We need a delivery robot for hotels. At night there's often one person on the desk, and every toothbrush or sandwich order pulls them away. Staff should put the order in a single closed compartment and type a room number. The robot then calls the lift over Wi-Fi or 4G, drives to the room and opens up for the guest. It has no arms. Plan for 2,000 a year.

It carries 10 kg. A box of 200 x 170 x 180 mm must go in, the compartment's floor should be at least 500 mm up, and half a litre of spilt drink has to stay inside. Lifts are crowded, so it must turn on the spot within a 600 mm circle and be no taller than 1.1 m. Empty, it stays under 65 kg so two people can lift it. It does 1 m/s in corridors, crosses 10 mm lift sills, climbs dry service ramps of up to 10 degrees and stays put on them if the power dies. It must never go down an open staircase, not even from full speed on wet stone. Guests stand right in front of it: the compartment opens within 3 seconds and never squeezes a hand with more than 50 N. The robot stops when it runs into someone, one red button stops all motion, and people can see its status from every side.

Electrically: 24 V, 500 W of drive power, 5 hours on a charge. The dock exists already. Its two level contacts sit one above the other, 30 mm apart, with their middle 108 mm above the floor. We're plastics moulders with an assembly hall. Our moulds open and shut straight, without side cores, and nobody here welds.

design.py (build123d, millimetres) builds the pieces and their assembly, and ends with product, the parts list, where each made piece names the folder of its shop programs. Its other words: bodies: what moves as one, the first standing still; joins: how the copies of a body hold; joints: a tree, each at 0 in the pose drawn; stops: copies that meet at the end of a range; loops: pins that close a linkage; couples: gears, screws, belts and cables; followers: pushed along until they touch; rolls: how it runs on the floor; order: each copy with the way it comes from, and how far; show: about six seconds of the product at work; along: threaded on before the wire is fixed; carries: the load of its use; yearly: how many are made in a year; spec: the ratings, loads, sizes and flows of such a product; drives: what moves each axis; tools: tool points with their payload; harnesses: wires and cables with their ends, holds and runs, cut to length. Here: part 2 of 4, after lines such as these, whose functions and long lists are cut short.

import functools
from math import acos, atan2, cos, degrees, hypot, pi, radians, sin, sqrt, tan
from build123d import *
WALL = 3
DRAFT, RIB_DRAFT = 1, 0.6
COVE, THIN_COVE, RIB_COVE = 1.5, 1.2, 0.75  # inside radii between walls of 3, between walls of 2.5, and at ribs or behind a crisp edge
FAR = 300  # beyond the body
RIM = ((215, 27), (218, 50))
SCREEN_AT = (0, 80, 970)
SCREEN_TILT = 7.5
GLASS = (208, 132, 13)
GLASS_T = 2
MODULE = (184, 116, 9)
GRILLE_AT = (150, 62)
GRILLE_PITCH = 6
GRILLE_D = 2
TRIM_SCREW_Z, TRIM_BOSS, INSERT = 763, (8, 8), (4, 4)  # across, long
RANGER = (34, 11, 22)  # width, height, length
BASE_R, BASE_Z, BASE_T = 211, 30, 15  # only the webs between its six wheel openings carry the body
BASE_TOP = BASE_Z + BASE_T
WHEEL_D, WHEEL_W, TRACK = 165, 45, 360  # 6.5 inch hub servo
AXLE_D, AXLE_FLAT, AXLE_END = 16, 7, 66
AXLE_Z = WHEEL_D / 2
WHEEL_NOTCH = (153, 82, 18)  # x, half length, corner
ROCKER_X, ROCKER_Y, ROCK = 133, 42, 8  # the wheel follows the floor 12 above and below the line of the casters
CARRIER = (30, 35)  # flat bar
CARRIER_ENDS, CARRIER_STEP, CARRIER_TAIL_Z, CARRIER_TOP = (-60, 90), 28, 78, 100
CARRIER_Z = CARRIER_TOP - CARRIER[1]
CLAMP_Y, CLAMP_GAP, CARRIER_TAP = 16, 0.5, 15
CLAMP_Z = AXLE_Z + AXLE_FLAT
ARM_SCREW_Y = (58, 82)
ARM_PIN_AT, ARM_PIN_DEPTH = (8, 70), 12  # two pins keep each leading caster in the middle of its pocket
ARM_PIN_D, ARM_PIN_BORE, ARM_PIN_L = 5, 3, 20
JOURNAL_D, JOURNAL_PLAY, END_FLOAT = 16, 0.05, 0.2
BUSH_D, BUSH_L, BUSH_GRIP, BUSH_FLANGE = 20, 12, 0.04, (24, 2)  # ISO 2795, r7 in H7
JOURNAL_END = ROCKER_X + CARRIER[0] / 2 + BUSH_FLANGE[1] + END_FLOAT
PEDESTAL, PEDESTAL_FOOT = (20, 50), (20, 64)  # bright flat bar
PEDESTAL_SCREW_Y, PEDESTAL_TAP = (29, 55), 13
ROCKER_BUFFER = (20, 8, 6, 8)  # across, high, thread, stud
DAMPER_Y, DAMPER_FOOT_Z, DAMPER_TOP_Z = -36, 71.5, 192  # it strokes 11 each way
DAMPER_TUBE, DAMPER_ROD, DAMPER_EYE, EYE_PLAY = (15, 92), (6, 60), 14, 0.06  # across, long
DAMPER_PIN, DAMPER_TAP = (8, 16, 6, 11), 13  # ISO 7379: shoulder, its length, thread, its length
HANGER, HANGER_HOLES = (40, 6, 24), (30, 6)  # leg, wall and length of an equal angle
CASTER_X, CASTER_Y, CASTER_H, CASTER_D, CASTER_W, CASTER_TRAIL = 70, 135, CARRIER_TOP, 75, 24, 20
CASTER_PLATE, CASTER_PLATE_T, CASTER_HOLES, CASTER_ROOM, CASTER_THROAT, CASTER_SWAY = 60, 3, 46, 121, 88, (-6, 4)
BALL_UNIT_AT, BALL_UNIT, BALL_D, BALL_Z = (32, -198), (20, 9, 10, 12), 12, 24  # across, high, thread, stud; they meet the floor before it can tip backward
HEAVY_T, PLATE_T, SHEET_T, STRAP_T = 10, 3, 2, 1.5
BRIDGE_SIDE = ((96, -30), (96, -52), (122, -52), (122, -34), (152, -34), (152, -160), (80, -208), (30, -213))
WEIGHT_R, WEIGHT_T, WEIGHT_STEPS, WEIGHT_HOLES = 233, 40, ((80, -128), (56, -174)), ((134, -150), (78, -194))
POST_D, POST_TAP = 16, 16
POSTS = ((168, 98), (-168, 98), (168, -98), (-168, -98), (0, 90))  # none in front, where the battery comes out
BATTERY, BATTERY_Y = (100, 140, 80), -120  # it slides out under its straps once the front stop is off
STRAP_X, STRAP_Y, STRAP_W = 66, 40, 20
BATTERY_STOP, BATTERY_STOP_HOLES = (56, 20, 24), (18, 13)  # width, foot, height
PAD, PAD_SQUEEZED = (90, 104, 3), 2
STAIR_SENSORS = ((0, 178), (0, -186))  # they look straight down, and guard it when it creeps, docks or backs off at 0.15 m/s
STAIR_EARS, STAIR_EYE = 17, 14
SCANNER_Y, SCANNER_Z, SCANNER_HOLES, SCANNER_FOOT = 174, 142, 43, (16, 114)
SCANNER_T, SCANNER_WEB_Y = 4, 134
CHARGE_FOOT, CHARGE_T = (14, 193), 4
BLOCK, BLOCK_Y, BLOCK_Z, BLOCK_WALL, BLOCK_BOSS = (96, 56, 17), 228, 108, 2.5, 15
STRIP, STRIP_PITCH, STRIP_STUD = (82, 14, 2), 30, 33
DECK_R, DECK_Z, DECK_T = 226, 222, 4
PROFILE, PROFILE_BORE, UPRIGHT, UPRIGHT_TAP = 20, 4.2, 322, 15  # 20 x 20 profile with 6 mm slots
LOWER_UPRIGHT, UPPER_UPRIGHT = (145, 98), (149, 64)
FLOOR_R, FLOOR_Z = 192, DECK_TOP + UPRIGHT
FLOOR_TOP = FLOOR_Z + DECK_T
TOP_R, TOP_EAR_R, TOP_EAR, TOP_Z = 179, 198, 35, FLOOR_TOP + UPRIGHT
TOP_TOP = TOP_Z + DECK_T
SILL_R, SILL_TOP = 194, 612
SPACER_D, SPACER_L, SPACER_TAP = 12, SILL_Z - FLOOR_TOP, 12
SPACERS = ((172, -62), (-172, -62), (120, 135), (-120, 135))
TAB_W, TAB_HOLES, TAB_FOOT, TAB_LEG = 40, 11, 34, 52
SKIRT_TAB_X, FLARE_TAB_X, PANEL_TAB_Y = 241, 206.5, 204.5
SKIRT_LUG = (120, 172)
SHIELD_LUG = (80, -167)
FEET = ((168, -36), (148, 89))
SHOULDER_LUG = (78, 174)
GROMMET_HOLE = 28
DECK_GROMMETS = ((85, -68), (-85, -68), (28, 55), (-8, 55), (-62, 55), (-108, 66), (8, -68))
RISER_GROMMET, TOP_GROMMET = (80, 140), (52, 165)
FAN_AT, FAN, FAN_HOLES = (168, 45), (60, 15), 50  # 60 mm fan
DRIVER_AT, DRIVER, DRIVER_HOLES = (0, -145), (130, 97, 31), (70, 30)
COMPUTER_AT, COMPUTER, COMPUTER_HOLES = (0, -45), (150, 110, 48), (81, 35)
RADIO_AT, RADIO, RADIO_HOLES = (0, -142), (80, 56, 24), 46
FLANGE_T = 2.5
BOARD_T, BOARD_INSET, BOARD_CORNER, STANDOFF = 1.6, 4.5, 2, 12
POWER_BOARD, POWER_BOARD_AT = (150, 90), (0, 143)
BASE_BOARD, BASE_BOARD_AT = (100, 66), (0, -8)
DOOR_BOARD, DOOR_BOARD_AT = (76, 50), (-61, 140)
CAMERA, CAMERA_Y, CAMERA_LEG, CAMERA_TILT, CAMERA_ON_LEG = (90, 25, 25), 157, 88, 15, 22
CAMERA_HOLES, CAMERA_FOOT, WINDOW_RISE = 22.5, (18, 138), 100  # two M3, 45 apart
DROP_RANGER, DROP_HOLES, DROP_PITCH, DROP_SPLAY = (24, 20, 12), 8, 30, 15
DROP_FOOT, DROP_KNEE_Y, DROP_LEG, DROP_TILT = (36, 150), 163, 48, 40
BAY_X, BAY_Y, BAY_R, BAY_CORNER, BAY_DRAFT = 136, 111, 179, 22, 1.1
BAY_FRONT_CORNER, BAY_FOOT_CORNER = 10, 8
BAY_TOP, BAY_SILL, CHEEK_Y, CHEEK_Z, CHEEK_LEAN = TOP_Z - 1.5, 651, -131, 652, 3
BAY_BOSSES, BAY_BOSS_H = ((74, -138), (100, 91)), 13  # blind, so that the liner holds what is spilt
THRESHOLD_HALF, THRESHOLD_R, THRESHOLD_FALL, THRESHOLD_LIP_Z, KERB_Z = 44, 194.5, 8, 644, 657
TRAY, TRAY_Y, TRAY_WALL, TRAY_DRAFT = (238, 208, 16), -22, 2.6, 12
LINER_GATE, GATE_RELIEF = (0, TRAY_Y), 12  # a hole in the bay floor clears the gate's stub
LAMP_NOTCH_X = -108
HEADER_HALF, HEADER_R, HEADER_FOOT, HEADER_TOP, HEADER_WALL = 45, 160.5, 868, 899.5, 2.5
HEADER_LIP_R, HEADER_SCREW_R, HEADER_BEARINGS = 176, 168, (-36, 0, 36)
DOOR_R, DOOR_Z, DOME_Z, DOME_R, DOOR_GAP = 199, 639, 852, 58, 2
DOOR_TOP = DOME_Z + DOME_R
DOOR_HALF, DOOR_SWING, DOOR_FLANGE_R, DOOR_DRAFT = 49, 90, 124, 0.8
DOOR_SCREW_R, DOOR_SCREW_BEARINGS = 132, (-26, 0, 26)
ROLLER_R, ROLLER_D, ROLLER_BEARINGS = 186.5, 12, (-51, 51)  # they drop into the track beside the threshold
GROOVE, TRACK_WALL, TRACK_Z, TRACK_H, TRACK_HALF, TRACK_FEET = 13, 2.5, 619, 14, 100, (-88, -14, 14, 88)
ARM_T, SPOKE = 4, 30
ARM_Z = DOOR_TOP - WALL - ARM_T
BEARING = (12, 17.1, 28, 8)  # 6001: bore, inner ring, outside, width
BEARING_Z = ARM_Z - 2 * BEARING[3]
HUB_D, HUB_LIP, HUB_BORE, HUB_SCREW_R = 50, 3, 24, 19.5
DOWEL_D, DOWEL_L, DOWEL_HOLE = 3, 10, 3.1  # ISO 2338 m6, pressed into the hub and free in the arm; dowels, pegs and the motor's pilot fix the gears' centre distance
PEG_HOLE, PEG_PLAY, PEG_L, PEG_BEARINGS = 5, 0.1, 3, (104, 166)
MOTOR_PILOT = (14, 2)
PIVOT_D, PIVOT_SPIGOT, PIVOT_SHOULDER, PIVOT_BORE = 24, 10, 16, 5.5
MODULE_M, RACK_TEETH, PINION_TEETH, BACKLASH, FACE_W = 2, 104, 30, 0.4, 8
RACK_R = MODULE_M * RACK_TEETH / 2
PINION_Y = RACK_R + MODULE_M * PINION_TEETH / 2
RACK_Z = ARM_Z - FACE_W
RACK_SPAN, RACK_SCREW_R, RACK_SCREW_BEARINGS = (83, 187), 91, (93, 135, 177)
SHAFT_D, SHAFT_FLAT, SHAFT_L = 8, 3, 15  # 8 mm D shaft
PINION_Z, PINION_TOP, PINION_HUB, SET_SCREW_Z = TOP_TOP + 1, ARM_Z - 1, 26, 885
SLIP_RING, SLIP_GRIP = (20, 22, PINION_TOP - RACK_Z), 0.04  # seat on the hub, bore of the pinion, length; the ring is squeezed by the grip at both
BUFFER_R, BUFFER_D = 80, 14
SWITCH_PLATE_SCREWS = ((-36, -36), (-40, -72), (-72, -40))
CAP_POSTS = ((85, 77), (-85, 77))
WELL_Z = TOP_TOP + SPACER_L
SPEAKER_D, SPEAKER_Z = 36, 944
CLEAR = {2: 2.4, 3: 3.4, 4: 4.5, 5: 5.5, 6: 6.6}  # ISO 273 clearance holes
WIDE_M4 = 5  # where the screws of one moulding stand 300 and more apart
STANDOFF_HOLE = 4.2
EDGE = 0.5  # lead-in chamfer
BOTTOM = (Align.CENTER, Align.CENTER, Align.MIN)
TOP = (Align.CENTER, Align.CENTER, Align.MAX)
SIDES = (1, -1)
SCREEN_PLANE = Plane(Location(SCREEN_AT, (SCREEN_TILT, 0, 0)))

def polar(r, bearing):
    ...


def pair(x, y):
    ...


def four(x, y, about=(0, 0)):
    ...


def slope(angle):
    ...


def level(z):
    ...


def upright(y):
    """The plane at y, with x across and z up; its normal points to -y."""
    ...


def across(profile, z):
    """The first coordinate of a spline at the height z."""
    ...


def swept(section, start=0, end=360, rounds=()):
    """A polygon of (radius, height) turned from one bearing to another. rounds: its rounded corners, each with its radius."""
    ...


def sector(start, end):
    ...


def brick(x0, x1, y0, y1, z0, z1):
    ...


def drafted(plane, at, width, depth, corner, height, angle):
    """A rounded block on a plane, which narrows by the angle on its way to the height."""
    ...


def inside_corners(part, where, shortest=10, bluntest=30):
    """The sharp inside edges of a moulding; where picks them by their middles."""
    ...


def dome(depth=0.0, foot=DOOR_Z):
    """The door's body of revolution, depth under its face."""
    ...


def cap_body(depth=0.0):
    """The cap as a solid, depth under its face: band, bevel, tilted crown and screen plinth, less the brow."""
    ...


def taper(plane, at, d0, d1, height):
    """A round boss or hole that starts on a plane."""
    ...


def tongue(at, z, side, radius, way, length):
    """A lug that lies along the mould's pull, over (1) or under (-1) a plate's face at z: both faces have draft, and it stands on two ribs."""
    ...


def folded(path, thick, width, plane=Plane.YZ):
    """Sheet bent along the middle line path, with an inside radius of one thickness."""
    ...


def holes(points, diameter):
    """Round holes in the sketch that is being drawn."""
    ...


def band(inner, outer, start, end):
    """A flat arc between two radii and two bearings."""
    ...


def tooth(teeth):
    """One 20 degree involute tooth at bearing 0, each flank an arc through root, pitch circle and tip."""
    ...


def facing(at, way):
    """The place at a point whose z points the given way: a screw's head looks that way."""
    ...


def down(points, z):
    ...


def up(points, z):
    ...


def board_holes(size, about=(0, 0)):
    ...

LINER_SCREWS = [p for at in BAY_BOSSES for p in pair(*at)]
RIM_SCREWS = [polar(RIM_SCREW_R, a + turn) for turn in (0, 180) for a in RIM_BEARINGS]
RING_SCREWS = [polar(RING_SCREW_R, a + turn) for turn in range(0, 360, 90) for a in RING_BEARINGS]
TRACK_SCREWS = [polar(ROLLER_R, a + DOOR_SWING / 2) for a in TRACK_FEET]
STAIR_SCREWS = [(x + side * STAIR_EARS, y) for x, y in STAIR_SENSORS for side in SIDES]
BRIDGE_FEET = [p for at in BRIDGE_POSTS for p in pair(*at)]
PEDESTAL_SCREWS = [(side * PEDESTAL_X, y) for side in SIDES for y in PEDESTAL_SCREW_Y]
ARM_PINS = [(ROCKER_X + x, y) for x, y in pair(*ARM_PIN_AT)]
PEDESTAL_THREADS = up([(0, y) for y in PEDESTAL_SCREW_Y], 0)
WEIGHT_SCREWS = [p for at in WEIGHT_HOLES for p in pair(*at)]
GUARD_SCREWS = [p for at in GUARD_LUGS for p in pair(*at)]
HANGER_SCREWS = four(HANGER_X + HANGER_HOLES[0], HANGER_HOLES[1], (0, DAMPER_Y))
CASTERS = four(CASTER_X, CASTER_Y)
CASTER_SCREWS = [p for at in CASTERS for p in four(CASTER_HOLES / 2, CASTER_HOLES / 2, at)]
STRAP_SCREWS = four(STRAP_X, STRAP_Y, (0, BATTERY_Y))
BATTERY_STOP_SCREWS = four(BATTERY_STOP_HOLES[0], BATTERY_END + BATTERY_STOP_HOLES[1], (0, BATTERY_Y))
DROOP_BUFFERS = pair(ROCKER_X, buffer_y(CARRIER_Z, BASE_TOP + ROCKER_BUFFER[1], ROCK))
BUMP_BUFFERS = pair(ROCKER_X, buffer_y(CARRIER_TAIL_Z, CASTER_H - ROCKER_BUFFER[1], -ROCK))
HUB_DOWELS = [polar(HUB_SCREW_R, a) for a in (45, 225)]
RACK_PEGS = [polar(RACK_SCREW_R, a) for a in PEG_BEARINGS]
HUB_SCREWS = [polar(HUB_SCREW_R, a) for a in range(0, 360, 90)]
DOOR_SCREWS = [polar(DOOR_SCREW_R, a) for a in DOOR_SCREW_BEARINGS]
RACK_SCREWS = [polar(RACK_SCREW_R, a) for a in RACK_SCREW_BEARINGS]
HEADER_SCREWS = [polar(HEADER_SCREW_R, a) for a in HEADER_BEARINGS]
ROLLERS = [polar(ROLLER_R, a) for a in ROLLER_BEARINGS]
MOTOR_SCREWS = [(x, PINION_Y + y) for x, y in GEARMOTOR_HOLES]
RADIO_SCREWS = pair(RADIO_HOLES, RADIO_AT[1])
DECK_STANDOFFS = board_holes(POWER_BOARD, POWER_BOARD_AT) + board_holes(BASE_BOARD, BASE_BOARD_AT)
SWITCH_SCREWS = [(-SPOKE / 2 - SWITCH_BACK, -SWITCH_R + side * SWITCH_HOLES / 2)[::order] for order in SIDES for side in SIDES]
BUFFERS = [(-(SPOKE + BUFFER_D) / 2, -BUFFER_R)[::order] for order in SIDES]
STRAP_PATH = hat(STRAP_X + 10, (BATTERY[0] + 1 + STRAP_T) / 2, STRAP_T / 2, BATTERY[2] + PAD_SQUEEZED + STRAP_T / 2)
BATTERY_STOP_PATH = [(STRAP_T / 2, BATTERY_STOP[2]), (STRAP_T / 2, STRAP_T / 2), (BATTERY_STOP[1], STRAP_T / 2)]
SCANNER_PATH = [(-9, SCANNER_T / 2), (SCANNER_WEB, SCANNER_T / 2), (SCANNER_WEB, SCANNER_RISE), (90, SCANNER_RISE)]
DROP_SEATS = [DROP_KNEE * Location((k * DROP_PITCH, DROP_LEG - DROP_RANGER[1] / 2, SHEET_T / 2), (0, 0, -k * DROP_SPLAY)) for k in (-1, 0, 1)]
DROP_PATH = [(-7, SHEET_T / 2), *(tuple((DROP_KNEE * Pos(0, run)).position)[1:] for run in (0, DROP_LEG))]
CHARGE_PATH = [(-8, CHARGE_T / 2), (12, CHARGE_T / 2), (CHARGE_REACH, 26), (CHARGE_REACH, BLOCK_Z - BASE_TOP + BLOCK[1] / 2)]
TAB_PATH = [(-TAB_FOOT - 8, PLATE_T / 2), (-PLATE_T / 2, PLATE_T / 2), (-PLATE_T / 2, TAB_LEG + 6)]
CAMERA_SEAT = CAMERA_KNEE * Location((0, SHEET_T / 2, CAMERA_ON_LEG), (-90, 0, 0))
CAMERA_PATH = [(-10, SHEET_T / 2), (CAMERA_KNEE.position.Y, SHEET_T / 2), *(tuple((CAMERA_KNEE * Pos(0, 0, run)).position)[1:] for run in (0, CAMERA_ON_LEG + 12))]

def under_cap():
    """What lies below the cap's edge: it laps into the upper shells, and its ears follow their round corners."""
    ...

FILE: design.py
def screen_tray(depth=0.0):
    """The hollow under the glass, with the wells of the two screws; with depth, what lies so far behind its faces."""
    with BuildPart() as body:
        add(drafted(SCREEN_PLANE.offset(-depth / 3 - 1), (0, 0), MODULE[0] + 4 + 2 * depth, MODULE[1] + 4 + 2 * depth, 6 + depth, -MODULE[2] - 2 - depth * 2 / 3, SCREEN_TILT + DRAFT))
        fillet(body.faces().filter_by(SCREEN_PLANE).sort_by(Axis.Z)[0].edges(), COVE + depth)
        for at in CAP_POSTS:
            floor = WELL_Z + WALL - depth
            top = SCREEN_AT[2] + (at[1] - SCREEN_AT[1]) * slope(SCREEN_TILT) - MODULE[2]
            add(taper(level(floor), at, 11 + 1.6 * depth, 12 + 1.6 * depth, top - floor))
    return body.part


def glass_seat():
    return drafted(SCREEN_PLANE.offset(-GLASS_T), (0, 0), GLASS[0] + 0.4, GLASS[1] + 0.4, GLASS[2], 2 * GLASS_T, -SCREEN_TILT - DRAFT)


def tray_window():
    return drafted(level(WELL_Z), SCREEN_AT[:2], 126, 76, 8, 32, -2)


def make_cap():
    with BuildPart() as seats:
        for at in pair(*GRILLE_AT):
            add(taper(level(SPEAKER_Z), at, SPEAKER_D, SPEAKER_D + 0.6, 25))
            add(taper(level(SPEAKER_Z), at, SPEAKER_D - 3.6, SPEAKER_D - 4.2, 25), mode=Mode.SUBTRACT)
    with BuildPart() as room:
        add(cap_body(WALL))
        add([seats.part, screen_tray(WALL)], mode=Mode.SUBTRACT)
    with BuildPart() as cap:
        add(cap_body())
        for hollow in (room.part, under_cap(), dome(-DOOR_GAP), screen_tray(), glass_seat(), tray_window()):
            add(hollow, mode=Mode.SUBTRACT)
        under_glass = SCREEN_PLANE.offset(-WALL - GLASS_T)
        fillet(inside_corners(cap.part, lambda at: under_glass.contains(at, 0.01)), COVE)
        fillet(inside_corners(cap.part, lambda at: hypot(abs(at.X) - GRILLE_AT[0], at.Y - GRILLE_AT[1]) < SPEAKER_D), RIB_COVE)
        with BuildSketch(level(WELL_Z)):
            with Locations(*CAP_POSTS):
                Circle(CLEAR[5] / 2)
            with Locations(*pair(*GRILLE_AT)):
                Circle(GRILLE_D / 2)
                for ring in (1, 2):
                    with PolarLocations(ring * GRILLE_PITCH, 6 * ring):
                        Circle(GRILLE_D / 2)
        extrude(amount=34, mode=Mode.SUBTRACT)
    return cap.part


# ---------------------------------------------------------------- bay and door
def cheek_edge(z):
    return CHEEK_Y + (z - CHEEK_Z) * slope(CHEEK_LEAN), z


def bay_room(depth):
    """The liner's body, depth under its outside; inside it is open to the front above the sill."""
    height = BAY_TOP - FLOOR_TOP
    less = depth * (1 - slope(BAY_DRAFT))
    with BuildPart() as walls:
        with BuildSketch(level(BAY_TOP + depth)):
            with Locations((0, BAY_Y - FAR)):
                RectangleRounded(2 * (BAY_X - less), 2 * (FAR - less), BAY_CORNER - less)
        extrude(amount=-height)
        draft(walls.faces().filter_by(Plane.XY, reverse=True), level(BAY_TOP + depth), -BAY_DRAFT)
    with BuildPart() as body:
        add(taper(level(BAY_TOP + depth), (0, 0), 2 * (BAY_R - less), 2 * (BAY_R - less - height * slope(BAY_DRAFT)), -height))
        add(walls.part, mode=Mode.INTERSECT)
        fillet([edge for edge in body.edges() if edge.bounding_box().size.Z > height / 2 and edge.center().Y < 0], BAY_FRONT_CORNER - depth)
        fillet(body.faces().sort_by(Axis.Z)[0].edges(), BAY_FOOT_CORNER - depth)
        if depth:
            add(brick(-FAR, FAR, -FAR, FAR, BAY_SILL, 4 * FAR))
        else:
            with BuildSketch(Plane.YZ):
                Polygon(cheek_edge(CHEEK_Z), (0, CHEEK_Z), (0, TOP_TOP), cheek_edge(TOP_TOP), align=None)
            extrude(amount=FAR, both=True)
        add(walls.part, mode=Mode.INTERSECT)
    return body.part


def lamp_notch():
    return drafted(level(BAY_TOP + 1), (LAMP_NOTCH_X, BAY_Y), 10, 20, 2, -8, 5)


def bay_bosses():
    return [taper(level(FLOOR_TOP + 1), at, 6.6, 6.2, BAY_BOSS_H - 1) for at in LINER_SCREWS]


THRESHOLD_ROOT = BAY_R - (BAY_TOP - BAY_SILL) * slope(BAY_DRAFT) - WALL / 2


def make_liner():
    """Its threshold roofs the door's track, and falls toward the bay between two kerbs."""
    top = lambda r, depth=0: (r, BAY_SILL + (r - THRESHOLD_ROOT) * slope(THRESHOLD_FALL) - depth)
    lean, nose, kerb = 0.15, THRESHOLD_R, 0.7
    lip = [(nose, BAY_SILL), (nose - lean, THRESHOLD_LIP_Z), (nose - 2.3, THRESHOLD_LIP_Z)]
    with BuildPart() as liner:
        add(bay_room(0))
        add([bay_room(WALL), lamp_notch()], mode=Mode.SUBTRACT)
        add(swept([top(THRESHOLD_ROOT), top(nose - lean), *lip, top(nose - 2.5, WALL), top(THRESHOLD_ROOT, WALL)], -THRESHOLD_HALF, THRESHOLD_HALF))
        fillet(inside_corners(liner.part, lambda at: at.Y < -THRESHOLD_ROOT), COVE)
        for start in (-THRESHOLD_HALF, THRESHOLD_HALF - kerb):
            add(swept([top(THRESHOLD_ROOT, 1), (THRESHOLD_ROOT + 2, KERB_Z), (nose - 1, KERB_Z), top(nose - 0.5, 1)], start, start + kerb))
        add(bay_bosses())
        fillet(inside_corners(liner.part, lambda at: at.Z < FLOOR_TOP + BAY_BOSS_H), RIB_COVE)
        add([taper(level(FLOOR_TOP), at, 2.3, 2.1, BAY_BOSS_H - 2) for at in LINER_SCREWS], mode=Mode.SUBTRACT)
    return liner.part


def make_bay_header():
    """It covers the top plate's edge, and keeps fingers from the door's arm."""
    lip, deck, lean = HEADER_LIP_R, TOP_TOP + HEADER_WALL, 0.3
    under = [(lip + lean, HEADER_FOOT), (lip, TOP_TOP), (HEADER_R, TOP_TOP), (HEADER_R + lean, HEADER_TOP)]
    over = [(HEADER_R - lean, HEADER_TOP), (HEADER_R, deck), (lip, deck), (lip + lean, HEADER_FOOT)]
    section = under + [(r + HEADER_WALL, z) for r, z in over]
    rounds = [(section[k], THIN_COVE) for k in (1, 5)] + [(section[k], THIN_COVE + HEADER_WALL) for k in (2, 6)]
    with BuildPart() as header:
        add(swept(section, -HEADER_HALF, HEADER_HALF, rounds))
        with Locations(*down(HEADER_SCREWS, deck)):
            Hole(CLEAR[3] / 2)
    return header.part


def tray_body(depth, past=0):
    width, length, height = TRAY
    less = depth - past * slope(TRAY_DRAFT)
    with BuildPart() as body:
        add(drafted(level(height + past), (0, 0), width - 2 * less, length - 2 * less, 32 - less, depth - height - past, TRAY_DRAFT))
        fillet(body.faces().sort_by(Axis.Z)[0].edges(), 6 - depth)
    return body.part


def make_spill_tray():
    with BuildPart() as tray:
        add(tray_body(0))
        add(tray_body(TRAY_WALL), mode=Mode.SUBTRACT)
    return tray.part


def make_door(drilled=True):
    with BuildPart() as door:
        add(dome())
        add(dome(WALL), mode=Mode.SUBTRACT)
        add(sector(-DOOR_HALF, DOOR_HALF), mode=Mode.INTERSECT)
        Cylinder(DOOR_FLANGE_R, 4 * FAR, align=BOTTOM, mode=Mode.SUBTRACT)
        for at in ROLLERS:
            add(tongue(at, DOOR_Z, 1, 6.5, 0, 25) & dome(WALL / 2))
        if drilled:
            with Locations(*down(ROLLERS, DOOR_Z), *down(DOOR_SCREWS, DOOR_TOP)):
                Hole(CLEAR[4] / 2, WALL + 1)
    return door.part


def make_door_track():
    feet = [polar(ROLLER_R, a) for a in TRACK_FEET]
    top, floor, lean = TRACK_Z + TRACK_H, TRACK_Z + TRACK_WALL, 0.15
    flank = [(GROOVE / 2, floor), (GROOVE / 2 + lean, top), (GROOVE / 2 + TRACK_WALL - lean, top), (GROOVE / 2 + TRACK_WALL, TRACK_Z)]
    with BuildPart() as track:
        add(swept([(ROLLER_R + r, z) for r, z in flank] + [(ROLLER_R - r, z) for r, z in flank[::-1]], -TRACK_HALF, TRACK_HALF))
        for at in feet:
            add(taper(level(SILL_TOP), at, 9, 9.4, TRACK_Z - SILL_TOP))
        fillet(inside_corners(track.part, lambda at: at.Z > floor - 1), THIN_COVE)
        fillet(inside_corners(track.part, lambda at: at.Z < floor - 1), RIB_COVE)
        add(track_bores(), mode=Mode.SUBTRACT)
    return track.part


def track_bores():
    return [taper(level(SILL_TOP), polar(ROLLER_R, a), WIDE_M4 + 0.2, WIDE_M4, TRACK_Z + TRACK_WALL - SILL_TOP) for a in TRACK_FEET]


def make_door_arm():
    with BuildPart() as arm:
        with BuildSketch():
            Circle(HUB_D / 2 + 1)
            for a, length in ((0, DOOR_FLANGE_R), (100, RACK_SCREW_R), (180, RACK_SCREW_R + 10)):
                Rectangle(SPOKE, length, rotation=a, align=(Align.CENTER, Align.MAX))
            add(band(DOOR_FLANGE_R - 6, DOOR_SCREW_R + 5, DOOR_SCREW_BEARINGS[0] - 5, DOOR_SCREW_BEARINGS[-1] + 5))
            add(band(RACK_SCREW_R - 9, RACK_SCREW_R + 10, *RACK_SPAN))
            holes([(0, 0)], HUB_BORE)
            holes(HUB_SCREWS, CLEAR[4])
            holes(DOOR_SCREWS + RACK_SCREWS, 4)
            holes(HUB_DOWELS, DOWEL_HOLE)
            holes(RACK_PEGS, PEG_HOLE)
        extrude(amount=ARM_T)
    return arm.part


def make_rack():
    root, step = RACK_R - 1.25 * MODULE_M, 360 / RACK_TEETH
    with BuildPart() as rack:
        add(swept([(root, 0), (root, FACE_W), (RACK_SCREW_R - 6, FACE_W), (RACK_SCREW_R - 5.9, FACE_W - WALL), (root - 3.6, FACE_W - WALL), (root - 3.4, 0)], *RACK_SPAN))
        with BuildSketch():
            for k in range(-1, round(DOOR_SWING / step) + 2):
                add(tooth(RACK_TEETH), rotation=180 - k * step)
        extrude(amount=FACE_W)
        with Locations(*down(RACK_SCREWS, FACE_W)):
            Hole(CLEAR[4] / 2)
        with Locations(*down(RACK_PEGS, FACE_W)):
            Cylinder((PEG_HOLE - PEG_PLAY) / 2, PEG_L, align=BOTTOM)
        chamfer(rack.edges().group_by(Axis.Z)[-1], EDGE)
    return rack.part


def make_pinion():
    """It turns with its hub until the slip ring between them gives, so that a caught hand can push a dead door back."""
    with BuildPart() as pinion:
        with BuildSketch():
            Circle(MODULE_M * (PINION_TEETH / 2 - 1.25))
            for k in range(PINION_TEETH):
                add(tooth(PINION_TEETH), rotation=(k + 0.5) * 360 / PINION_TEETH)
        extrude(amount=PINION_TOP - RACK_Z)
        Hole(SLIP_RING[1] / 2)
    return pinion.part


def make_pinion_hub():
    """Its shoulder carries the pinion. With the door shut its set screw faces the back panel, until the ring first slips."""
    with BuildPart() as hub:
        Cylinder(PINION_HUB / 2, RACK_Z - PINION_Z, align=TOP)
        Cylinder(SLIP_RING[0] / 2, SLIP_RING[2], align=BOTTOM)
        ends = hub.edges().filter_by(GeomType.CIRCLE).sort_by(Axis.Z)
        chamfer([ends[0], ends[-1]], EDGE)
        Hole(SHAFT_D / 2)
        with BuildSketch(upright(PINION_HUB)):
            with Locations((0, SET_SCREW_Z - RACK_Z)):
                Circle(5 / 2)
        extrude(amount=PINION_HUB, mode=Mode.SUBTRACT)
    return hub.part


HUB_H = HUB_LIP + 2 * BEARING[3]
PIVOT_STEPS = ((PIVOT_SPIGOT - 0.1, 0.5 - DECK_T, 0), (PIVOT_D, 0, 4), (PIVOT_SHOULDER, 4, BEARING_Z - TOP_TOP), (BEARING[0], BEARING_Z - TOP_TOP, ARM_Z - TOP_TOP - 0.5))  # diameter, from, to


def make_door_hub():
    with BuildPart() as hub:
        Cylinder(HUB_D / 2, HUB_H, align=BOTTOM)
        with Locations((0, 0, HUB_H)):
            CounterBoreHole(HUB_BORE / 2, BEARING[2] / 2, 2 * BEARING[3])  # seat of two 6001 bearings
        chamfer(hub.edges().filter_by(GeomType.CIRCLE).group_by(Axis.Z)[-1], EDGE)
        with Locations(*down(HUB_SCREWS, HUB_H)):
            Hole(4 / 2)
        with Locations(*down(HUB_DOWELS, HUB_H)):
            Hole(DOWEL_D / 2)
    return hub.part


def make_pivot_post():
    with BuildPart() as post:
        for d, z0, z1 in PIVOT_STEPS:
            with Locations((0, 0, z0)):
                Cylinder(d / 2, z1 - z0, align=BOTTOM)
        ends = post.edges().filter_by(GeomType.CIRCLE).sort_by(Axis.Z)
        chamfer([ends[0], ends[-1]], EDGE)
        Hole(PIVOT_BORE / 2)
    return post.part


def make_switch_plate():
    near, far = SPOKE / 2 + 1.5, BUFFER_R + 12
    side = [(-near, -30), (-near, -far), (-38, -far)]
    with BuildPart() as plate:
        with BuildSketch() as outline:
            Polygon(*[p[::-1] for p in side], *side[::-1], align=None)
            fillet(outline.vertices(), 3)
            holes(SWITCH_PLATE_SCREWS, CLEAR[3])
            holes(BUFFERS, 3)
            holes(SWITCH_SCREWS, 2)
        extrude(amount=PLATE_T)
    return plate.part


# ---------------------------------------------------------------- plates; a hole of a thread's own size is tapped
BASE_THREADS = [  # blind: places, thread, depth
    (down(STAIR_SCREWS, BASE_T), 3, 8), (down(pair(*CHARGE_FOOT), BASE_T) + up(RIM_SCREWS, 0), 4, 9),
]


def make_base_plate():
    back, ahead = CASTER_SWAY
    with BuildPart() as plate:
        with BuildSketch():
            Circle(BASE_R)
            with Locations(*pair(WHEEL_NOTCH[0] + 50, 0)):
                RectangleRounded(100, 2 * WHEEL_NOTCH[1], WHEEL_NOTCH[2], mode=Mode.SUBTRACT)
            with Locations(*pair(CASTER_X, CASTER_Y + (back + ahead) / 2)):
                SlotCenterToCenter(ahead - back, CASTER_ROOM, rotation=90, mode=Mode.SUBTRACT)
            holes(CASTERS[2:], CASTER_ROOM)
            with Locations(*(Location((x, y), degrees(atan2(y, x))) for x, y in CASTERS)):
                Rectangle(CASTER_ROOM, CASTER_THROAT, align=(Align.MIN, Align.CENTER), mode=Mode.SUBTRACT)
            holes(STAIR_SENSORS, STAIR_EYE)
            holes([*POSTS, *BRIDGE_FEET, *PEDESTAL_SCREWS], CLEAR[6])
            holes(pair(*BALL_UNIT_AT), BALL_UNIT[2])
            holes(DROOP_BUFFERS, ROCKER_BUFFER[2])
        extrude(amount=BASE_T)
        add([tapped(at, thread, depth) for places, thread, depth in BASE_THREADS for at in places], mode=Mode.SUBTRACT)
    return plate.part


def make_caster_bridge():
    """It carries the trailing casters and the rockers' upper buffers, and battery and counterweights on top."""
    with BuildPart() as bridge:
        with BuildSketch() as outline:
            Polygon(*BRIDGE_SIDE[::-1], *[(-x, y) for x, y in BRIDGE_SIDE], align=None)
            fillet(outline.vertices(), 6)
            holes(BRIDGE_FEET, CLEAR[6])
            holes(CASTER_SCREWS[8:] + BUMP_BUFFERS + WEIGHT_SCREWS, 6)
            holes(STRAP_SCREWS + BATTERY_STOP_SCREWS, 4)
        extrude(amount=HEAVY_T)
    return bridge.part


def make_counterweight():
    """It keeps the trailing casters down and the tyres loaded under braking; turned over, it serves the left side."""
    (x0, y0), (x1, y1) = WEIGHT_STEPS
    with BuildPart() as weight:
        with BuildSketch() as outline:
            Polygon((FAR, y0), (x0, y0), (x0, y1), (x1, y1), (x1, -FAR), (FAR, -FAR), align=None)
            Circle(WEIGHT_R, mode=Mode.INTERSECT)
            fillet(outline.vertices(), 5)
            holes(WEIGHT_HOLES, CLEAR[6])
        extrude(amount=WEIGHT_T)
    return weight.part


def make_caster_arm():
    """The rocker's leading half, toward the robot's back; turned over, it serves the left side."""
    half, pad = CARRIER[0] / 2, CASTER_PLATE / 2 + 3
    root = [(ROCKER_X - half, ROCKER_Y), (ROCKER_X + half, ROCKER_Y), (ROCKER_X + half, CASTER_Y - pad)]
    with BuildPart() as arm:
        with BuildSketch() as outline:
            Polygon(*root, *[(CASTER_X + i * pad, CASTER_Y + j * pad) for i, j in ((1, 1), (-1, 1), (-1, -1))], align=None)
            fillet(outline.vertices(), 6)
            holes([(ROCKER_X, y) for y in ARM_SCREW_Y], CLEAR[6])
            holes(ARM_PINS, ARM_PIN_D)  # plain, not tapped
            holes(CASTER_SCREWS[:4], 6)
        extrude(amount=HEAVY_T)
    return arm.part


def make_deck():
    with BuildPart() as plate:
        with BuildSketch():
            Circle(DECK_R)
            holes(DECK_GROMMETS, GROMMET_HOLE)
            holes([FAN_AT], FAN[0] - 4)
            holes(POSTS, CLEAR[6])
            holes(four(*LOWER_UPRIGHT), CLEAR[5])
            holes(DECK_STANDOFFS, STANDOFF_HOLE)
            holes(RING_SCREWS + four(*SKIRT_LUG) + four(SKIRT_TAB_X - TAB_FOOT, TAB_HOLES) + four(FAN_HOLES / 2, FAN_HOLES / 2, FAN_AT), 4)
            holes(GUARD_SCREWS + HANGER_SCREWS + pair(*SCANNER_FOOT), 4)
            holes(four(*DRIVER_HOLES, DRIVER_AT), 3)
        extrude(amount=DECK_T)
    return plate.part


def make_bay_floor():
    with BuildPart() as plate:
        with BuildSketch():
            Circle(FLOOR_R)
            holes(pair(*RISER_GROMMET), GROMMET_HOLE)
            holes([*four(*LOWER_UPRIGHT), *four(*UPPER_UPRIGHT), *SPACERS], CLEAR[5])
            holes(four(FLARE_TAB_X - TAB_FOOT, TAB_HOLES), CLEAR[4])
            holes(LINER_SCREWS, CLEAR[3])
            holes([LINER_GATE], GATE_RELIEF)
            holes(four(*COMPUTER_HOLES, COMPUTER_AT) + RADIO_SCREWS, 3)
            holes(pair(*CAMERA_FOOT) + pair(*SHIELD_LUG), 4)
        extrude(amount=DECK_T)
    return plate.part


def make_sill_plate():
    with BuildSketch() as opening:
        Circle(BAY_R - 1.5)
        with Locations((0, BAY_Y - 1 - FAR)):
            RectangleRounded(2 * (BAY_X - 1), 2 * FAR, BAY_CORNER - 2, mode=Mode.INTERSECT)
        with Locations(*four(UPPER_UPRIGHT[0] - 5, UPPER_UPRIGHT[1])):
            RectangleRounded(PROFILE + 12, PROFILE + 2, 2)
    with BuildPart() as plate:
        with BuildSketch():
            Circle(SILL_R)
            add(opening.sketch, mode=Mode.SUBTRACT)
            holes(pair(*RISER_GROMMET), GROMMET_HOLE)
            holes(SPACERS, CLEAR[5])
            holes(TRACK_SCREWS + [p for at in FEET for p in pair(*at)] + pair(*SHIELD_LUG) + pair(*CAMERA_FOOT) + pair(*DROP_FOOT) + pair(TAB_HOLES, PANEL_TAB_Y - TAB_FOOT), 4)
        extrude(amount=DECK_T)
    return plate.part

def make_top_plate():
    with BuildPart() as plate:
        with BuildSketch() as outline:
            Circle(TOP_R)
            add(band(TOP_R - 10, TOP_EAR_R, 180 - TOP_EAR, 180 + TOP_EAR))
            fillet(outline.vertices().filter_by_position(Axis.Y, BAY_Y, FAR), 4)
            add(band(HEADER_LIP_R - COVE, TOP_EAR_R, -HEADER_HALF - 0.2, HEADER_HALF + 0.2), mode=Mode.SUBTRACT)
            for x, y in (p for at in FEET for p in pair(*at)):  # a driver's way to the upper shells' feet
                with Locations(Location((x, y), degrees(atan2(y, x))) * Pos(10, 0)):
                    SlotCenterToCenter(20, 8, mode=Mode.SUBTRACT)
            holes([TOP_GROMMET], GROMMET_HOLE)
            holes([(0, 0)], PIVOT_SPIGOT)
            holes([(0, PINION_Y)], MOTOR_PILOT[0])
            holes([*four(*UPPER_UPRIGHT), *CAP_POSTS], CLEAR[5])
            holes([*SWITCH_PLATE_SCREWS, *board_holes(DOOR_BOARD, DOOR_BOARD_AT)], STANDOFF_HOLE)
            holes(pair(*SHOULDER_LUG) + pair(TAB_HOLES, PANEL_TAB_Y - TAB_FOOT), 4)
            holes(HEADER_SCREWS, 3)
            holes(MOTOR_SCREWS, CLEAR[4])
        extrude(amount=DECK_T)
    return plate.part


def make_axle_clamp():
    """It bears on the axle's flat and stands clear of the carrier."""
    with BuildPart() as clamp:
        with BuildSketch():
            RectangleRounded(CARRIER[0], 2 * (CARRIER_STEP - 1), 4)
            holes([(0, CLAMP_Y), (0, -CLAMP_Y)], CLEAR[6])
        extrude(amount=HEAVY_T)
    return clamp.part


# ---------------------------------------------------------------- bent sheet
def make_battery_stop():
    with BuildPart() as stop:
        add(folded(BATTERY_STOP_PATH, STRAP_T, BATTERY_STOP[0]))
        with Locations(*pair(*BATTERY_STOP_HOLES)):
            Hole(CLEAR[4] / 2)
    return stop.part


def make_battery_strap():
    with BuildPart() as strap:
        add(folded(STRAP_PATH, STRAP_T, STRAP_W, Plane.XZ))
        with Locations(*pair(STRAP_X, 0)):
            Hole(CLEAR[4] / 2)
    return strap.part


def make_scanner_bracket():
    with BuildPart() as bracket:
        add(folded(SCANNER_PATH, SCANNER_T, 56))
        with Locations(*pair(SCANNER_FOOT[0], 0)):
            Hole(CLEAR[4] / 2)
        with Locations(*four(SCANNER_HOLES / 2, SCANNER_HOLES / 2, (0, SCANNER_Y - SCANNER_FOOT[1]))):
            Hole(CLEAR[3] / 2)
    return bracket.part


def make_charge_bracket():
    with BuildPart() as bracket:
        add(folded(CHARGE_PATH, CHARGE_T, 46))
        with Locations(*pair(CHARGE_FOOT[0], 0)):
            Hole(CLEAR[4] / 2)
        with Locations(upright(0)):
            with Locations(*pair(BLOCK_BOSS, BLOCK_Z - BASE_TOP)):
                Hole(CLEAR[3] / 2)
    return bracket.part


def make_joining_tab():
    with BuildPart() as tab:
        add(folded(TAB_PATH, PLATE_T, TAB_W))
        with Locations(*pair(TAB_HOLES, -TAB_FOOT)):
            Hole(CLEAR[4] / 2)
        with Locations(upright(0)):
            with Locations(*pair(TAB_HOLES, TAB_LEG)):
                Hole(3 / 2)
    return tab.part


def make_camera_bracket():
    with BuildPart() as bracket:
        add(folded(CAMERA_PATH, SHEET_T, 60))
        with Locations(*pair(CAMERA_FOOT[0], 0)):
            Hole(CLEAR[4] / 2)
        with Locations(*(CAMERA_SEAT * Pos(x, y) for x, y in pair(CAMERA_HOLES, 0))):
            Hole(CLEAR[3] / 2, 2 * SHEET_T)
    return bracket.part


def make_drop_bracket():
    with BuildPart() as bracket:
        add(folded(DROP_PATH, SHEET_T, 3 * DROP_PITCH))
        with Locations(*pair(DROP_FOOT[0], 0)):
            Hole(CLEAR[4] / 2)
        with Locations(*(seat * Pos(*at) for seat in DROP_SEATS for at in pair(DROP_HOLES, 0))):
            Hole(CLEAR[3] / 2, 2 * SHEET_T)
    return bracket.part


# ---------------------------------------------------------------- bars and suspension
def pillar(diameter, length, thread, depth):
    """A round bar, tapped at both ends."""
    with BuildPart() as bar:
        Cylinder(diameter / 2, length, align=BOTTOM)
        chamfer(bar.edges().filter_by(GeomType.CIRCLE), EDGE)
        add([tapped(at, thread, depth) for at in (Pos(0, 0, length), Rot(180, 0, 0))], mode=Mode.SUBTRACT)
    return bar.part


CORE = {3: 2.5, 4: 3.3, 5: 4.2, 6: 5}  # tap drills
RUN_OUT = 3


def tapped(place, thread, depth):
    """A blind thread, with the drilled hole below it."""
    core = CORE[thread] / 2
    return swept([(0, 0), (thread / 2, 0), (thread / 2, -depth), (core, -depth), (core, -depth - RUN_OUT), (0, -depth - RUN_OUT - 0.6 * core)]).moved(place)


def make_post():
    return pillar(POST_D, DECK_Z - BASE_TOP, 6, POST_TAP)


def make_spacer():
    return pillar(SPACER_D, SPACER_L, 5, SPACER_TAP)


def make_bridge_post():
    return pillar(POST_D, CASTER_H - BASE_TOP, 6, POST_TAP)


def make_rocker_shaft():
    return pillar(JOURNAL_D - JOURNAL_PLAY, 2 * JOURNAL_END, 6, POST_TAP)


def make_pedestal():
    """It holds the rocker shaft."""
    (width, height), (heel, toe) = PEDESTAL, PEDESTAL_FOOT
    with BuildPart() as pedestal:
        with BuildSketch(Plane.YZ):
            Polygon((heel, 0), (toe, 0), (toe, height), (heel, height), align=None)
            holes([(ROCKER_Y, AXLE_Z - BASE_TOP)], JOURNAL_D)
        extrude(amount=width / 2, both=True)
        add([tapped(at, 6, PEDESTAL_TAP) for at in PEDESTAL_THREADS], mode=Mode.SUBTRACT)
        with Locations((0, ROCKER_Y, height)):
            Hole(5 / 2, JOURNAL_D / 2)
    return pedestal.part


def make_wheel_carrier():
    """The rocker's rear half. Its origin lies on the wheel's axis."""
    width, height = CARRIER
    (tail, nose), step = CARRIER_ENDS, CARRIER_STEP
    foot, low, seat, top = (z - AXLE_Z for z in (CARRIER_Z, CARRIER_TAIL_Z, CLAMP_Z - CLAMP_GAP, CARRIER_TOP))
    with BuildPart() as carrier:
        with BuildSketch(Plane.YZ):
            Polygon((tail, foot), (nose, foot), (nose, top), (step, top), (step, seat), (-step, seat), (-step, low), (tail, low), align=None)
            with Locations((0, height / 2)):
                SlotCenterToCenter(height, AXLE_D, rotation=90, mode=Mode.SUBTRACT)
        extrude(amount=width / 2, both=True)
        with Locations(*(facing((side * width / 2, ROCKER_Y, 0), (side, 0, 0)) for side in SIDES)):
            CounterSinkHole(BUSH_D / 2, BUSH_D / 2 + EDGE, counter_sink_angle=90)
        add([tapped(Pos(0, y, z), 6, CARRIER_TAP) for row, z in (((CLAMP_Y, -CLAMP_Y), seat), (ARM_SCREW_Y, top)) for y in row], mode=Mode.SUBTRACT)
        with Locations(*down(pair(*ARM_PIN_AT), top)):
            Hole(ARM_PIN_D / 2, ARM_PIN_DEPTH)
        with Locations(*(facing((side * width / 2, DAMPER_Y, DAMPER_FOOT_Z - AXLE_Z), (side, 0, 0)) for side in SIDES)):
            CounterBoreHole(CORE[6] / 2, 6 / 2, DAMPER_TAP)
    return carrier.part


def make_damper_hanger():
    leg, wall, length = HANGER
    with BuildPart() as hanger:
        with BuildSketch(Plane.XZ):
            Polygon((0, 0), (leg, 0), (leg, wall), (wall, wall), (wall, leg), (0, leg), align=None)
        extrude(amount=length / 2, both=True)
        with Locations(*((HANGER_HOLES[0], side * HANGER_HOLES[1]) for side in SIDES)):
            Hole(CLEAR[4] / 2)
        with Locations(facing((wall, 0, DECK_Z - DAMPER_TOP_Z), (1, 0, 0))):
            Hole(DAMPER_PIN[2] / 2)
    return hanger.part


def profile_section():
    half = PROFILE / 2
    slot = [(3, half + 1), (3, half - 1.8), (5.3, half - 1.8), (5.3, 6.8), (2.7, 4.2)]
    with BuildSketch() as section:
        RectangleRounded(PROFILE, PROFILE, 1.5)
        with PolarLocations(0, 4):
            Polygon(*slot[::-1], *[(-x, y) for x, y in slot], align=None, mode=Mode.SUBTRACT)
        holes([(0, 0)], PROFILE_BORE)
    return section.sketch


def make_upright():
    with BuildPart() as bar:
        extrude(profile_section(), amount=UPRIGHT)
        with Locations((0, 0, 0), (0, 0, UPRIGHT)):
            Hole(5 / 2, UPRIGHT_TAP)
    return bar.part


def sleeve(bore, outside, length):
    with BuildPart() as tube:
        Cylinder(outside / 2, length, align=BOTTOM)
        Hole(bore / 2)
    return tube.part


# ---------------------------------------------------------------- charging contacts
def block_body(depth):
    width, height, length = BLOCK
    return drafted(Plane.XY, (0, 0), width - 2 * depth, height - 2 * depth, 8 - depth, length - depth, DRAFT)


def make_charging_block():
    inside = BLOCK[2] - BLOCK_WALL
    with BuildPart() as block:
        add(block_body(0))
        fillet(block.faces().sort_by(Axis.Z)[-1].edges(), 2)
        add(block_body(BLOCK_WALL), mode=Mode.SUBTRACT)
        fillet(block.faces().filter_by(Plane.XY).sort_by(Axis.Z)[1].edges(), THIN_COVE)
        for at in pair(BLOCK_BOSS, 0):
            add(taper(Plane.XY, at, 6.2, 6.6, inside))
            add(taper(Plane.XY, at, 2.3, 2.1, inside - 2), mode=Mode.SUBTRACT)
        with Locations(*four(STRIP_STUD, STRIP_PITCH / 2)):
            Hole(CLEAR[4] / 2)
    return block.part


def make_charging_strip():
    with BuildPart() as strip:
        with BuildSketch():
            SlotOverall(*STRIP[:2])
            holes(pair(STRIP_STUD, 0), 4)  # for M4 clinch studs
        extrude(amount=STRIP[2])
    return strip.part


# ---------------------------------------------------------------- circuit boards
def bare_board(size):
    with BuildPart() as board:
        with BuildSketch():
            RectangleRounded(*size, 2)
            holes(board_holes(size), 3.2)
        extrude(amount=BOARD_T)
    return board.part


def make_power_board():
    return bare_board(POWER_BOARD)


def make_base_board():
    return bare_board(BASE_BOARD)


def make_door_board():
    return bare_board(DOOR_BOARD)


# ---------------------------------------------------------------- standard parts
BUTTON_HEAD = {3: (5.7, 1.65, 2), 4: (7.6, 2.2, 2.5), 5: (9.5, 2.75, 3), 6: (10.5, 3.3, 4)}  # ISO 7380: head, its height, key
CAP_HEAD = {2: (3.8, 2, 1.5), 6: (10, 6, 5)}  # ISO 4762


def make_screw(d, length, heads=BUTTON_HEAD):
    head, height, key = heads[d]
    with BuildPart() as screw:
        Cylinder(head / 2, height, align=BOTTOM)
        chamfer(screw.edges().sort_by(Axis.Z)[-1], height * (0.7 if heads is BUTTON_HEAD else 0.1))
        Cylinder(d / 2, length, align=TOP)
        with BuildSketch(level(height)):
            RegularPolygon(key / 2, 6, major_radius=False)
        extrude(amount=-height / 2, mode=Mode.SUBTRACT)
    return screw.part


def make_sunk_screw(length):
    return swept([(0, 0), (3.36, 0), (1.5, -1.86), (1.5, -length), (0, -length)])


def make_shoulder_screw():
    """Its origin lies at the middle of the shoulder."""
    shoulder, length, thread_d, thread_l = DAMPER_PIN
    with BuildPart() as screw:
        Cylinder(shoulder / 2, length)
        Cylinder(thread_d / 2, length / 2 + thread_l, align=TOP)
        with Locations((0, 0, length / 2)):
            Cylinder(13 / 2, 5.5, align=BOTTOM)
        with BuildSketch(screw.faces().sort_by(Axis.Z)[-1]):
            RegularPolygon(4 / 2, 6, major_radius=False)
        extrude(amount=-3.3, mode=Mode.SUBTRACT)
    return screw.part


def make_tapping_screw():
    return swept([(0, 2.4), (1.8, 2.4), (2.75, 1.4), (2.75, 0), (1.45, 0), (1.45, -10.7), (0.3, -13), (0, -13)])


SET_SCREW_L = 6


def make_set_screw():
    with BuildPart() as screw:
        Cylinder(5 / 2, SET_SCREW_L, align=TOP)
        with BuildSketch():
            RegularPolygon(2.5 / 2, 6, major_radius=False)
        extrude(amount=-2, mode=Mode.SUBTRACT)
    return screw.part


def make_nut(d, flats, height):
    with BuildPart() as nut:
        with BuildSketch():
            RegularPolygon(flats / 2, 6, major_radius=False)
            holes([(0, 0)], d)
        extrude(amount=height)
    return nut.part


def make_insert():
    with BuildPart() as insert:
        Cylinder(INSERT[0] / 2, INSERT[1], align=TOP)
        Hole(3 / 2)
    return insert.part


def make_bush():
    """Its origin lies under the flange."""
    bore, seat, (flange, thick) = JOURNAL_D / 2, (BUSH_D + BUSH_GRIP) / 2, BUSH_FLANGE
    return swept([(bore, thick), (flange / 2, thick), (flange / 2, 0), (seat, 0), (seat, thick - BUSH_L), (bore, thick - BUSH_L)])


def make_buffer(diameter, height, thread, stud):
    return swept([(0, height), (diameter / 2, height), (diameter / 2, 0), (thread / 2, 0), (thread / 2, -stud), (0, -stud)])


def make_grommet(panel):
    r = GROMMET_HOLE / 2
    return swept([(r - 2, -2), (r + 3, -2), (r + 3, 0), (r, 0), (r, panel), (r + 3, panel), (r + 3, panel + 2), (r - 2, panel + 2)])


TIE_MOUNT_H = 4.5


def make_tie_mount():
    with BuildPart() as mount:
        Box(19, 19, 1.5, align=BOTTOM)
        Box(6, 8, TIE_MOUNT_H, align=BOTTOM)
        with Locations((0, 0, 1.5)):
            Box(6, 5, 1.8, align=BOTTOM, mode=Mode.SUBTRACT)
    return mount.part


# ---------------------------------------------------------------- bought units
X, Y, Z = (1, 0, 0), (0, 1, 0), (0, 0, 1)
LEFT, FRONT, BELOW = (-1, 0, 0), (0, -1, 0), (0, 0, -1)
MOUTH = {"XT60": (14, 6.8, 8), "MR30": (12.2, 6, 6), "USB-A": (12.6, 5.2, 12), "USB-C": (8.6, 2.8, 6.5), "pluggable 3.81 2": (8.8, 11.4, 6),
         **{f"JST XH {n}": (2.5 * n + 2.7, 6.1, 5) for n in (2, 3, 8)}, **{f"JST PH {n}": (2 * n + 2.2, 4.9, 4.5) for n in (3, 4)}}
SCREEN_BACK = -GLASS_T - MODULE[2]
SOCKETS = {  # kind, middle of the mouth, way out, row of pins
    "Servo driver": {"supply": ("XT60", (18, 32, DRIVER[2]), Z, X), "can": ("JST XH 3", (-14, 32, DRIVER[2]), Z, X),
                     **{f"phases {side}": ("MR30", (side * 54, 5, DRIVER[2]), Z, X) for side in SIDES},
                     **{f"feedback {side}": ("JST XH 8", (side * 32, 0, DRIVER[2]), Z, X) for side in SIDES}},
    "Computer": {"scanner": ("USB-A", (62, COMPUTER[1] / 2, 36), Y, X), "supply": ("pluggable 3.81 2", (40, COMPUTER[1] / 2, 20), Y, X),
                 "serial": ("JST XH 3", (-62, COMPUTER[1] / 2, 20), Y, X), "low camera": ("USB-A", (0, COMPUTER[1] / 2, 36), Y, X),
                 "high camera": ("USB-A", (-22, COMPUTER[1] / 2, 30), Y, X), "screen": ("USB-A", (-43, COMPUTER[1] / 2, 30), Y, X),
                 "radio": ("USB-A", (COMPUTER[0] / 2, -10, 30), X, Y)},
    "Radio": {"usb": ("USB-C", (RADIO[0] / 2, 12, 15), X, Y)},
    "Scanner": {"usb": ("USB-C", (-28, 0, 14), LEFT, Y)},
    "Depth camera": {"usb": ("USB-C", (38, 0, 0), BELOW, Y)},
    "Range sensor": {"io": ("JST PH 3", (0, 0, -RANGER[2]), BELOW, X)},
    "Stair sensor": {"io": ("JST PH 3", (0, 0, 14), Z, X)},
    "Drop ranger": {"io": ("JST PH 3", (0, -DROP_RANGER[1] / 2, DROP_RANGER[2] - 4), FRONT, X)},
    "Screen": {"usb": ("USB-C", (45, 14, SCREEN_BACK), BELOW, X), "supply": ("JST XH 2", (20, 22, SCREEN_BACK), BELOW, X),
               "sound": ("JST PH 4", (0, -24, SCREEN_BACK), BELOW, X)},
}


def sockets(piece):
    return [brick(-w / 2, w / 2, -h / 2, h / 2, -deep, 0).moved(Plane(at, row, out).location) for kind, at, out, row in SOCKETS[piece].values() for w, h, deep in [MOUTH[kind]]]


def make_case(piece, size, screws):
    """A boxed unit with a mounting flange and its sockets."""
    with BuildPart() as case:
        with BuildSketch():
            RectangleRounded(2 * screws[0][0] + 10, size[1], 3)
            holes(screws, CLEAR[3])
        extrude(amount=FLANGE_T)
        with BuildSketch():
            RectangleRounded(*size[:2], 3)
        extrude(amount=size[2])
        if piece == "Computer":
            with Locations((0, 0, size[2])):
                with GridLocations(9, 0, 15, 1):
                    Box(5, size[1], 7, align=TOP, mode=Mode.SUBTRACT)
        if piece == "Radio":
            add([taper(level(size[2]), at, 10, 7, 108) for at in pair(28, 0)])
        add(sockets(piece), mode=Mode.SUBTRACT)
    return case.part


def about_x(section):
    return swept(section).moved(Rot(0, 90, 0))


HUB_BEARINGS = (-22, 10)  # two 6003
DRUM_R, MAGNET_R, STATOR_R = 64, 56, 52


def make_hub_stator():
    """The hollow axle with its flat, the wound 27-slot stator, the board of Hall sensors and encoder, and the brake's magnet and plate."""
    with BuildPart() as stator:
        add(about_x([(4, -AXLE_END + 3), (0, -AXLE_END + 3), (0, -AXLE_END), (AXLE_D / 2, -AXLE_END), (AXLE_D / 2, -32), (8.5, -32), (8.5, -12), (11, -12), (11, -8.5), (31, -8.5), (31, -7),
                     (11, -7), (11, -2), (32, -2), (32, -9), (37, -9), (37, 9), (32, 9), (32, 2), (11, 2), (11, 10), (8.5, 10), (8.5, 19.5), (0, 19.5), (0, -8), (4, -8)]))
        with BuildSketch(Plane.YZ):
            with PolarLocations(STATOR_R - 1.2, 27):
                Rectangle(2, 10)
        extrude(amount=9, both=True)
        with BuildSketch(Plane.YZ):
            with PolarLocations(STATOR_R - 9, 27):
                Rectangle(14, 7.5)
        extrude(amount=13, both=True)
        add(about_x([(22, 2), (31, 2), (31, 13.5), (50, 13.5), (50, 17.7), (22, 17.7)]))
        add(brick(-AXLE_END, -32, -AXLE_D, AXLE_D, AXLE_FLAT, AXLE_D), mode=Mode.SUBTRACT)
    return stator.part


def make_hub_drum():
    """The drum with its 30 magnets and screwed cover."""
    half = WHEEL_W / 2
    with BuildPart() as drum:
        add(about_x([(0, half), (DRUM_R, half), (DRUM_R, -half - 1), (13, -half - 1), (13, -22), (17.5, -22), (17.5, -12), (21, -12), (21, -19), (MAGNET_R, -19),
                     (MAGNET_R, 18), (21, 18), (21, 10), (17.5, 10), (17.5, 20), (15, 20), (15, 20.5), (0, 20.5)]))
        with BuildSketch(Plane.YZ):
            with PolarLocations(MAGNET_R - 1.5, 30):
                Rectangle(3.6, 10)
        extrude(amount=9, both=True)
        with BuildSketch(Plane.YZ.offset(-half - 1)):
            with PolarLocations(DRUM_R - 4.5, 6):
                Circle(3.5)
        extrude(amount=-1.5)
    return drum.part


def make_tyre():
    with BuildPart() as tyre:
        Cylinder(WHEEL_D / 2, WHEEL_W, rotation=(0, 90, 0))
        fillet(tyre.edges().filter_by(GeomType.CIRCLE), 12)
        Cylinder(DRUM_R, WHEEL_W, rotation=(0, 90, 0), mode=Mode.SUBTRACT)
    return tyre.part


RACE_Z = CASTER_H - 7


def make_caster_plate():
    with BuildPart() as plate:
        with BuildSketch(level(CASTER_H)):
            RectangleRounded(CASTER_PLATE, CASTER_PLATE, 5)
            holes(four(CASTER_HOLES / 2, CASTER_HOLES / 2), CLEAR[6])
        extrude(amount=-CASTER_PLATE_T)
        add(swept([(0, CASTER_H - 1), (17, CASTER_H - 1), (17, RACE_Z), (5, RACE_Z), (5, RACE_Z - 5.1), (8, RACE_Z - 5.1), (8, RACE_Z - 7), (0, RACE_Z - 7)]))
    return plate.part


def make_caster_fork():
    axle, cheek = (-CASTER_TRAIL, CASTER_D / 2), CASTER_W / 2 + 0.3
    with BuildPart() as fork:
        with BuildSketch(Plane.YZ):
            Polygon((12, RACE_Z - 4), (-13, RACE_Z - 4), (axle[0] - 8, axle[1] + 2), (axle[0] - 6, axle[1] - 7), (axle[0] + 6, axle[1] - 7), align=None)
        extrude(amount=cheek + 2.5, both=True)
        Box(2 * cheek, FAR, FAR, mode=Mode.SUBTRACT)
        with Locations((0, *axle)):
            Cylinder(4, 2 * cheek, rotation=(0, 90, 0))
        with Locations((0, 0, RACE_Z - 5)):
            add(sleeve(10.1, 39, 5))
    return fork.part


def make_caster_wheel():
    with BuildPart() as wheel:
        Cylinder(CASTER_D / 2, CASTER_W, rotation=(0, 90, 0))
        fillet(wheel.edges().filter_by(GeomType.CIRCLE), 5)
        Cylinder(4.05, CASTER_W, rotation=(0, 90, 0), mode=Mode.SUBTRACT)
    return wheel.part


def damper_half(diameter, length):
    """An eye about x, and the tube or rod that hangs from it."""
    with BuildPart() as half:
        Cylinder(DAMPER_EYE / 2, DAMPER_PIN[1] - END_FLOAT, rotation=(0, 90, 0))
        Cylinder(DAMPER_ROD[0] / 2, DAMPER_EYE, align=TOP)
        with Locations((0, 0, -DAMPER_EYE)):
            Cylinder(diameter / 2, length - DAMPER_EYE, align=TOP)
        Cylinder((DAMPER_PIN[0] + EYE_PLAY) / 2, DAMPER_PIN[1], rotation=(0, 90, 0), mode=Mode.SUBTRACT)
    return half.part


def make_damper_tube():
    with BuildPart() as tube:
        add(damper_half(*DAMPER_TUBE))
        with Locations((0, 0, -DAMPER_TUBE[1])):
            Hole((DAMPER_ROD[0] + EYE_PLAY) / 2, 44)
    return tube.part


def make_damper_rod():
    return damper_half(*DAMPER_ROD)


def make_ball_cup():
    with BuildPart() as cup:
        add(make_buffer(*BALL_UNIT))
        chamfer(cup.edges().sort_by(Axis.Z)[-1], 3)
        with BuildSketch():
            RegularPolygon(17 / 2, 6, major_radius=False)
        extrude(amount=BASE_T, both=True, mode=Mode.INTERSECT)
        with Locations((0, 0, BASE_Z - BALL_Z)):
            Sphere(BALL_D / 2 + 0.05, mode=Mode.SUBTRACT)
    return cup.part


def make_slab(size, corner):
    with BuildPart() as slab:
        with BuildSketch():
            RectangleRounded(*size[:2], corner)
        extrude(amount=size[2])
    return slab.part


def make_battery():
    with BuildPart() as pack:
        Box(*BATTERY, align=BOTTOM)
        fillet(pack.edges(), 4)
    return pack.part


def make_battery_pad():
    return make_slab(PAD, 5)


def make_scanner():
    with BuildPart() as scanner:
        add(make_slab((56, 56, 38), 6))
        add(taper(level(38), (0, 0), 50, 44, 28))
        with Locations(*four(SCANNER_HOLES / 2, SCANNER_HOLES / 2)):
            Hole(3 / 2, 8)
        add(sockets("Scanner"), mode=Mode.SUBTRACT)
    return scanner.part


def make_depth_camera():
    with BuildPart() as camera:
        add(make_slab(CAMERA, 8))
        with Locations(*pair(CAMERA_HOLES, 0)):
            Hole(3 / 2, 8)
        with Locations(*down([(-29, 0), (-12, 0), (8, 0), (29, 0)], CAMERA[2])):
            Hole(5, 1)
        add(sockets("Depth camera"), mode=Mode.SUBTRACT)
    return camera.part


def make_range_sensor():
    with BuildPart() as sensor:
        with Locations((0, 0, -RANGER[2])):
            add(make_slab(RANGER, 5))
        add(sockets("Range sensor"), mode=Mode.SUBTRACT)
    return sensor.part


def make_stair_sensor():
    with BuildPart() as sensor:
        with BuildSketch():
            SlotCenterToCenter(2 * STAIR_EARS, 8)
            holes(pair(STAIR_EARS, 0), CLEAR[3])
        extrude(amount=FLANGE_T)
        Box(24, 12, 14, align=BOTTOM)
        add(sockets("Stair sensor"), mode=Mode.SUBTRACT)
    return sensor.part


def make_drop_ranger():
    """It looks along y."""
    with BuildPart() as ranger:
        add(make_slab(DROP_RANGER, 2))
        with Locations(*pair(DROP_HOLES, 0)):
            Hole(3 / 2, 8)
        with Locations(upright(DROP_RANGER[1] / 2)):
            with Locations(*pair(5, DROP_RANGER[2] / 2)):
                Hole(4, 1)
        add(sockets("Drop ranger"), mode=Mode.SUBTRACT)
    return ranger.part


BUMPER_TAIL, LED_LEAD = 171, 272  # bearings of their leads
BUMPER_TAIL_Z = 56


def make_bumper_strip():
    """It feels a toe that passes under the skirt."""
    on_rim = lambda z, out: (across(RIM, z) + out, z)
    with BuildPart() as strip:
        add(swept([on_rim(28, 0), on_rim(29, 3), on_rim(46, 3), on_rim(47, 0)], 110, 250))
        add(swept([on_rim(46, 0), on_rim(46, 2), (RIM[1][0] + 2, BUMPER_TAIL_Z), (RIM[1][0], BUMPER_TAIL_Z), RIM[1]], BUMPER_TAIL - 1.5, BUMPER_TAIL + 1.5))
    return strip.part
